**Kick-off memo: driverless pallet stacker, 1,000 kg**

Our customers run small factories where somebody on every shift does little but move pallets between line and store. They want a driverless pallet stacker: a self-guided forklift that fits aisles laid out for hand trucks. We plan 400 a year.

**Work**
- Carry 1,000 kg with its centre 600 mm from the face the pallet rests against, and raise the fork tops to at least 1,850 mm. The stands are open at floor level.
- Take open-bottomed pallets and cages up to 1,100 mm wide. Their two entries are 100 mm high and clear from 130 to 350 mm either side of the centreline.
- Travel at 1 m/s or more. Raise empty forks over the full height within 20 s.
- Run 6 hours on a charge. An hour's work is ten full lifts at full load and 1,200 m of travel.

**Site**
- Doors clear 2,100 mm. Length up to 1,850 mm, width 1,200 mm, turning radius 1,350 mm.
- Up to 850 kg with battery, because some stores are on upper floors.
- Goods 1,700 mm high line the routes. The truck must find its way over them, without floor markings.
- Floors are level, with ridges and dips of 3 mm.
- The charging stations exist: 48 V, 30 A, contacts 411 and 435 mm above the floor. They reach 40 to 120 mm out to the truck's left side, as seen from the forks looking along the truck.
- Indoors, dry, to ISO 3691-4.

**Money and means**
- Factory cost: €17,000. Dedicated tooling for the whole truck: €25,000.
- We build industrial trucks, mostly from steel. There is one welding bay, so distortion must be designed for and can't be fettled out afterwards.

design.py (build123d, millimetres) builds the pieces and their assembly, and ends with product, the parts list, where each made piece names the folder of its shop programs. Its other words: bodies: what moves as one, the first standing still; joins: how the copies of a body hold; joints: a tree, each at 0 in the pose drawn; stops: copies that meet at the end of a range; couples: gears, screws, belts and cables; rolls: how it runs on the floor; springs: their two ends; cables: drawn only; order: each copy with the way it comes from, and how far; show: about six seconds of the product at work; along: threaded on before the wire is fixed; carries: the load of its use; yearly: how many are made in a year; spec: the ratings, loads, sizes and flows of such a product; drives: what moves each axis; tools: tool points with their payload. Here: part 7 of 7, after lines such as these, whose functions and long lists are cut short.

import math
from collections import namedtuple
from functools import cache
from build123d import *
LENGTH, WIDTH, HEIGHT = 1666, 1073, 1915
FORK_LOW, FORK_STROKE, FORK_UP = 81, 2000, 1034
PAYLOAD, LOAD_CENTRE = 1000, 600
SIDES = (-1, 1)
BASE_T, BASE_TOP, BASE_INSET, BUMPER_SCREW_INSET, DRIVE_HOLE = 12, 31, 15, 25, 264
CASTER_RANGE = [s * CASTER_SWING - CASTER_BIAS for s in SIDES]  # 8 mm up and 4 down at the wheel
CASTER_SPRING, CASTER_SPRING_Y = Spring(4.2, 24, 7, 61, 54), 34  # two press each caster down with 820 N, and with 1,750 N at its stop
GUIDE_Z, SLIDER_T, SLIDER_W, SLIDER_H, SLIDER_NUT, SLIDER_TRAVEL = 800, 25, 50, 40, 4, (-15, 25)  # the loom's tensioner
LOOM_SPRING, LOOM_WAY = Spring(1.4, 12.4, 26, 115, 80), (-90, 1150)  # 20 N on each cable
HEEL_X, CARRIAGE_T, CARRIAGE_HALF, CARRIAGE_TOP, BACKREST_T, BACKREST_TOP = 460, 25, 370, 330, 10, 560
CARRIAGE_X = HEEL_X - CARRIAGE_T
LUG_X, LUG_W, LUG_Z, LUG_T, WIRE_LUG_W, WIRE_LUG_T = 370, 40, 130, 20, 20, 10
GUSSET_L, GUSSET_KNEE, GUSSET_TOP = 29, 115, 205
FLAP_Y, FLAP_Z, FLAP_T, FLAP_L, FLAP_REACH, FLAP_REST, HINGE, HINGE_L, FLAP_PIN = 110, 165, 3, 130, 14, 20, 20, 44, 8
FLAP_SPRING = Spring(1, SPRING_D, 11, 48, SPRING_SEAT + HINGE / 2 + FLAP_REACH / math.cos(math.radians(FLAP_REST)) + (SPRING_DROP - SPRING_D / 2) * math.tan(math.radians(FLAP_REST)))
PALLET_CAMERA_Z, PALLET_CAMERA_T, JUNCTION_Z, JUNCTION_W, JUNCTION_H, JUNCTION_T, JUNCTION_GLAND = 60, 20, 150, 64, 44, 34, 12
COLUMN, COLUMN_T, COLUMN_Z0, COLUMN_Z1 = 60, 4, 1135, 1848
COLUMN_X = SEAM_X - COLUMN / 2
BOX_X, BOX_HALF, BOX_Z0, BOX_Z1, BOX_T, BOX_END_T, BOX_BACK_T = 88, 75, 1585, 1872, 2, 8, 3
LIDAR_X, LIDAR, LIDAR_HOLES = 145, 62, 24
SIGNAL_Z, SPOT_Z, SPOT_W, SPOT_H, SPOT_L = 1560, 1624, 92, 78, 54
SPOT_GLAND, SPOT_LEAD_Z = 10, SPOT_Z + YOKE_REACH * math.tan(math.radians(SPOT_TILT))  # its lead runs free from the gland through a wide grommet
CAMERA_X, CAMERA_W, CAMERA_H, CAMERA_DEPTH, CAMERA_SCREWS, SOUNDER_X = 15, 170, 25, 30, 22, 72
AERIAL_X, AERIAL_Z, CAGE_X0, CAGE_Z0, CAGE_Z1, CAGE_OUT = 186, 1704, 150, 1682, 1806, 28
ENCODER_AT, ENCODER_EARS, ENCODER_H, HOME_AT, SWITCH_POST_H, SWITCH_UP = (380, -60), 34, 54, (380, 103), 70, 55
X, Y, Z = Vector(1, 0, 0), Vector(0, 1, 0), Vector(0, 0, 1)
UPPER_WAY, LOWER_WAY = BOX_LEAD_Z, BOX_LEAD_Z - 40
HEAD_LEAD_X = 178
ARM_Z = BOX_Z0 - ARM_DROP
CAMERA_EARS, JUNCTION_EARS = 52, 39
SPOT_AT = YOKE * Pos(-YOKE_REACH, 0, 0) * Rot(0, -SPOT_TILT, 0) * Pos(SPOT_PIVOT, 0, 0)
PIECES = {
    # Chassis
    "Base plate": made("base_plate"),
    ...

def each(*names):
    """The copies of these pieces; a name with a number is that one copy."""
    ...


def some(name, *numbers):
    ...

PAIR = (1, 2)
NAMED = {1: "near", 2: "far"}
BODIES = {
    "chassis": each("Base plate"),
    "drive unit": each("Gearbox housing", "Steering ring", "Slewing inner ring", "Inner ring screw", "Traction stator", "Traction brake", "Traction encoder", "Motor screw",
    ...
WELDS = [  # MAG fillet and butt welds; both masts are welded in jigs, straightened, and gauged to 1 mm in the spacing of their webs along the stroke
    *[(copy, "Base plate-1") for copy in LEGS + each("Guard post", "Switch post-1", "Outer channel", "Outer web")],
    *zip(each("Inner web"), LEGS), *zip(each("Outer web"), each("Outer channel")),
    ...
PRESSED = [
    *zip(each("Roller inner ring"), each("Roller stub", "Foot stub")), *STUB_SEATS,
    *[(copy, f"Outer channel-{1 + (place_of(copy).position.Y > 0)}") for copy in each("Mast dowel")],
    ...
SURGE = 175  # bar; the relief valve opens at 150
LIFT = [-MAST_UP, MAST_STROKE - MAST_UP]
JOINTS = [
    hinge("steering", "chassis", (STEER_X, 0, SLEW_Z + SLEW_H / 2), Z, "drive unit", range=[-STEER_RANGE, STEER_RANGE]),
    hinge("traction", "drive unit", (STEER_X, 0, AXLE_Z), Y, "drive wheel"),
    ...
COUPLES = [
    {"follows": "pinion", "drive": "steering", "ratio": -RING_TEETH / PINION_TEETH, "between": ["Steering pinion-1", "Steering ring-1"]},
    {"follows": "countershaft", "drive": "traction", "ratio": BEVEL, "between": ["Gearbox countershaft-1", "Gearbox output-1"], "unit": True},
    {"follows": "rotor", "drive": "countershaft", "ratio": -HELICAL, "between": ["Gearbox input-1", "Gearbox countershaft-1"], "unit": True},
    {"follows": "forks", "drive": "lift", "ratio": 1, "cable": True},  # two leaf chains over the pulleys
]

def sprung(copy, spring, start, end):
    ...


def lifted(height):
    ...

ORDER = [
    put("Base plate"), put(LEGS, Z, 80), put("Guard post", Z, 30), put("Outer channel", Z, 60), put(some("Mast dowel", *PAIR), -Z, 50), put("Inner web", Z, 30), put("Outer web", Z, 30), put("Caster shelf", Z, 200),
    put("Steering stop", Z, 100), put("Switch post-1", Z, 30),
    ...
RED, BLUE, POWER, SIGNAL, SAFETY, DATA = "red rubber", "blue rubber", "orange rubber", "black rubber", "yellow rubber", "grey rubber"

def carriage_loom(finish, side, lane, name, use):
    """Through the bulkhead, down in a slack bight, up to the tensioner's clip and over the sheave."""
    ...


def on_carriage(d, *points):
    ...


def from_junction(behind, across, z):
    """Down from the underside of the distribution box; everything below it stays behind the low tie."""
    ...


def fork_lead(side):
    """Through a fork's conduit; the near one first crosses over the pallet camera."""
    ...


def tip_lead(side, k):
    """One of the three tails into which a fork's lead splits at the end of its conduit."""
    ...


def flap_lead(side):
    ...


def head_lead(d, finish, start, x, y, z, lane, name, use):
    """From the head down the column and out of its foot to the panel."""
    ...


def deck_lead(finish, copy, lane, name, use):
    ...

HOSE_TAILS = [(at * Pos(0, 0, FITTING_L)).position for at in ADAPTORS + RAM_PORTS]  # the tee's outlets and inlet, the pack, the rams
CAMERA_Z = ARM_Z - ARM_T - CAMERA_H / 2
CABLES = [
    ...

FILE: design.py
    deck_lead(DATA, "Pendant socket-1", 160, "Navigation computer", "pendant"),
    # Head
    head_lead(6, DATA, [(LIDAR_X, 0, BOX_Z1 - 14), (LIDAR_X, 0, UPPER_WAY + 5)], 246, 0, 1114, 90, "Network client", "scanner"),
    *[head_lead(4, SIGNAL, [(AERIAL_X, s * (BOX_HALF + BOX_T - 12), AERIAL_Z), (AERIAL_X, s * 6, AERIAL_Z), (AERIAL_X, s * 6, UPPER_WAY - 4)], 238, s * 6, 1122, 98 + 3 * s, "Network client", f"aerial-{n}") for n, s in zip(PAIR, SIDES)],
    head_lead(5, DATA, [(CAMERA_X + CAMERA_DEPTH / 2, 55, CAMERA_Z), (130, 55, CAMERA_Z), (HEAD_LEAD_X, 5, CAMERA_Z), (HEAD_LEAD_X, 5, LOWER_WAY)], 226, 5, 1116, 130, "Navigation computer", "camera"),
    head_lead(4, SIGNAL, [(SOUNDER_X + 30, -4, ARM_Z - 10), (HEAD_LEAD_X, -4, ARM_Z - 10), (HEAD_LEAD_X, -4, LOWER_WAY - 4)], 221, -4, 1118, 185, "Output board", "sounder"),
    head_lead(4, SIGNAL, [*[(SPOT_AT * Pos(out, 0, 0)).position for out in (SPOT_GLAND, 90)], (150, -4, LOWER_WAY + 5)], 227, -4, 1112, 175, "Output board", "spot"),

    *[head_lead(3, SIGNAL, [(COLUMN_X, s * (COLUMN / 2 - 9), SIGNAL_Z)], COLUMN_X, s * 9, 1110, 166 - 3 * s, "Output board", f"signal-{n}") for n, s in zip(PAIR, SIDES)],
    # Mast and carriage
    carriage_loom(SAFETY, -1, 154, "Safety controller", "forks"), carriage_loom(DATA, 1, 178, "Network client", "carriage"),
    *[fork_lead(s) for s in SIDES], *[tip_lead(s, k) for s in SIDES for k in range(3)], *[flap_lead(s) for s in SIDES],
    on_carriage(4, *from_junction(8, 6, PALLET_CAMERA_Z + 11), (CARRIAGE_X - 8, CAMERA_EARS - 8, PALLET_CAMERA_Z + 11)),
    # The height encoder's draw wire
    {"d": 1, "finish": "steel", "through": [["chassis", (*ENCODER_AT, BASE_TOP + ENCODER_H), Z], ["carriage", (*ENCODER_AT, LUG_Z + FORK_UP - 17), Z]]},
]

product = {
    "name": "Driverless pallet stacker, 1,000 kg",
    "yearly": 400,
    "pieces": PIECES,
    "bodies": BODIES,
    "joins": [*[[*pair, "weld"] for pair in WELDS], *[[*pair, "press"] for pair in PRESSED], *[[*pair, "snap"] for pair in zip(each("Circlip"), each("Pulley pin"))], ["Trim-1", "Cover-1", "glue"]],
    "joints": JOINTS,
    "couples": COUPLES,
    "stops": [
        {"joint": "lift", "at": LIFT[0], "between": ["Piston-1", "Ram foot-1"]},
        {"joint": "lift", "at": LIFT[1], "between": ["Piston-1", "Guide bush-1"]},
        *[{"joint": f"{NAMED[n]} flap", "at": at, "between": [f"Pallet flap-{n}", "Carriage plate-1"]} for n in PAIR for at in (0, FLAP_REST)],
        *[{"joint": f"{NAMED[n]} caster arm", "at": at, "between": [f"Caster arm-{n}", f"Caster fork-{n}"]} for n in PAIR for at in CASTER_RANGE],
        *[{"joint": "isolator", "at": at, "between": ["Isolator handle-1", "Isolator-1"]} for at in (0, 90)],
        *[{"joint": "tensioner", "at": at, "between": pair} for at, pair in zip(SLIDER_TRAVEL, (each("Tensioner nut", "Tensioner guide"), each("Loom slider", "Tensioner stop")))],
    ],
    "springs": [
        *[sprung(f"Flap spring-{n}", FLAP_SPRING, "carriage", f"{NAMED[n]} flap") for n in PAIR],
        *[sprung(copy, CASTER_SPRING, f"{NAMED[n]} caster", f"{NAMED[n]} caster arm") for n in PAIR for copy in some("Caster spring", 2 * n - 1, 2 * n)],
        sprung("Tensioner spring-1", LOOM_SPRING, "tensioner", "chassis"),
    ],
    "drives": [
        # 4 N m x 27 x 0.92 at the wheel; 3,000 rpm gives 1.2 m/s
        {"joint": "traction", "by": ["Traction stator-1", "Traction rotor-1"], "rated": 99, "peak": 248, "speed": 655, "brake": True},
        # 1.27 N m x 32 x 84 / 18 x 0.9
        {"joint": "steering", "by": ["Steering motor-1", "Steering shaft-1"], "rated": 170, "peak": 400, "speed": 90},
        # two 36 mm rams at 140 bar, relief at 150; the rated load asks 115 bar, 128 with losses; 8.3 L/min empty; the check valve holds the load
        {"joint": "lift", "by": ["Ram tube-1", "Ram rod-1"], "rated": 28500, "peak": 30500, "speed": 67.5, "brake": True},
    ],
    "tools": [{"on": "Fork-1", "at": [HEEL_X + GUSSET_L + LOAD_CENTRE, 0, FORK_LOW + FORK_UP], "payload_kg": PAYLOAD}],
    "rolls": {"along": [1, 0, 0], "wheels": [["traction", "Drive wheel-1"], *[[f"{NAMED[n]} {kind.lower()}", f"{kind}-{n}"] for kind in ("Load wheel", "Caster wheel") for n in PAIR]]},
    "cables": CABLES,
    "order": ORDER,
    "show": [
        {"move": lifted(LIFT[0]), "seconds": 1.2},
        {"move": {"roll": 700}, "seconds": 1.2},
        {"move": {**lifted(LIFT[1]), "near flap": FLAP_REST, "far flap": FLAP_REST}, "seconds": 2},
        {"move": {**lifted(0), "roll": 0}, "seconds": 1.2},
        {"move": {"steering": 90}, "seconds": 0.6},
        {"move": {"steering": 0, "near flap": 0, "far flap": 0}, "seconds": 0.6},
    ],
    "carries": [{"on": each("Fork"), "newtons": PAYLOAD * 9.81}],
    "spec": {"size": [LENGTH, WIDTH, HEIGHT], "grams": 747000, "volts": 48, "run_hours": 6, "loads": [{"in": copy, "bar": SURGE} for copy in each("Ram tube")],
             "flows": [{"of": "oil", "bar": SURGE, "in": HOSE_TAILS[2] + Y * 2, "out": tail + Z * 2, "bore": 5} for tail in HOSE_TAILS[:2]]},
}
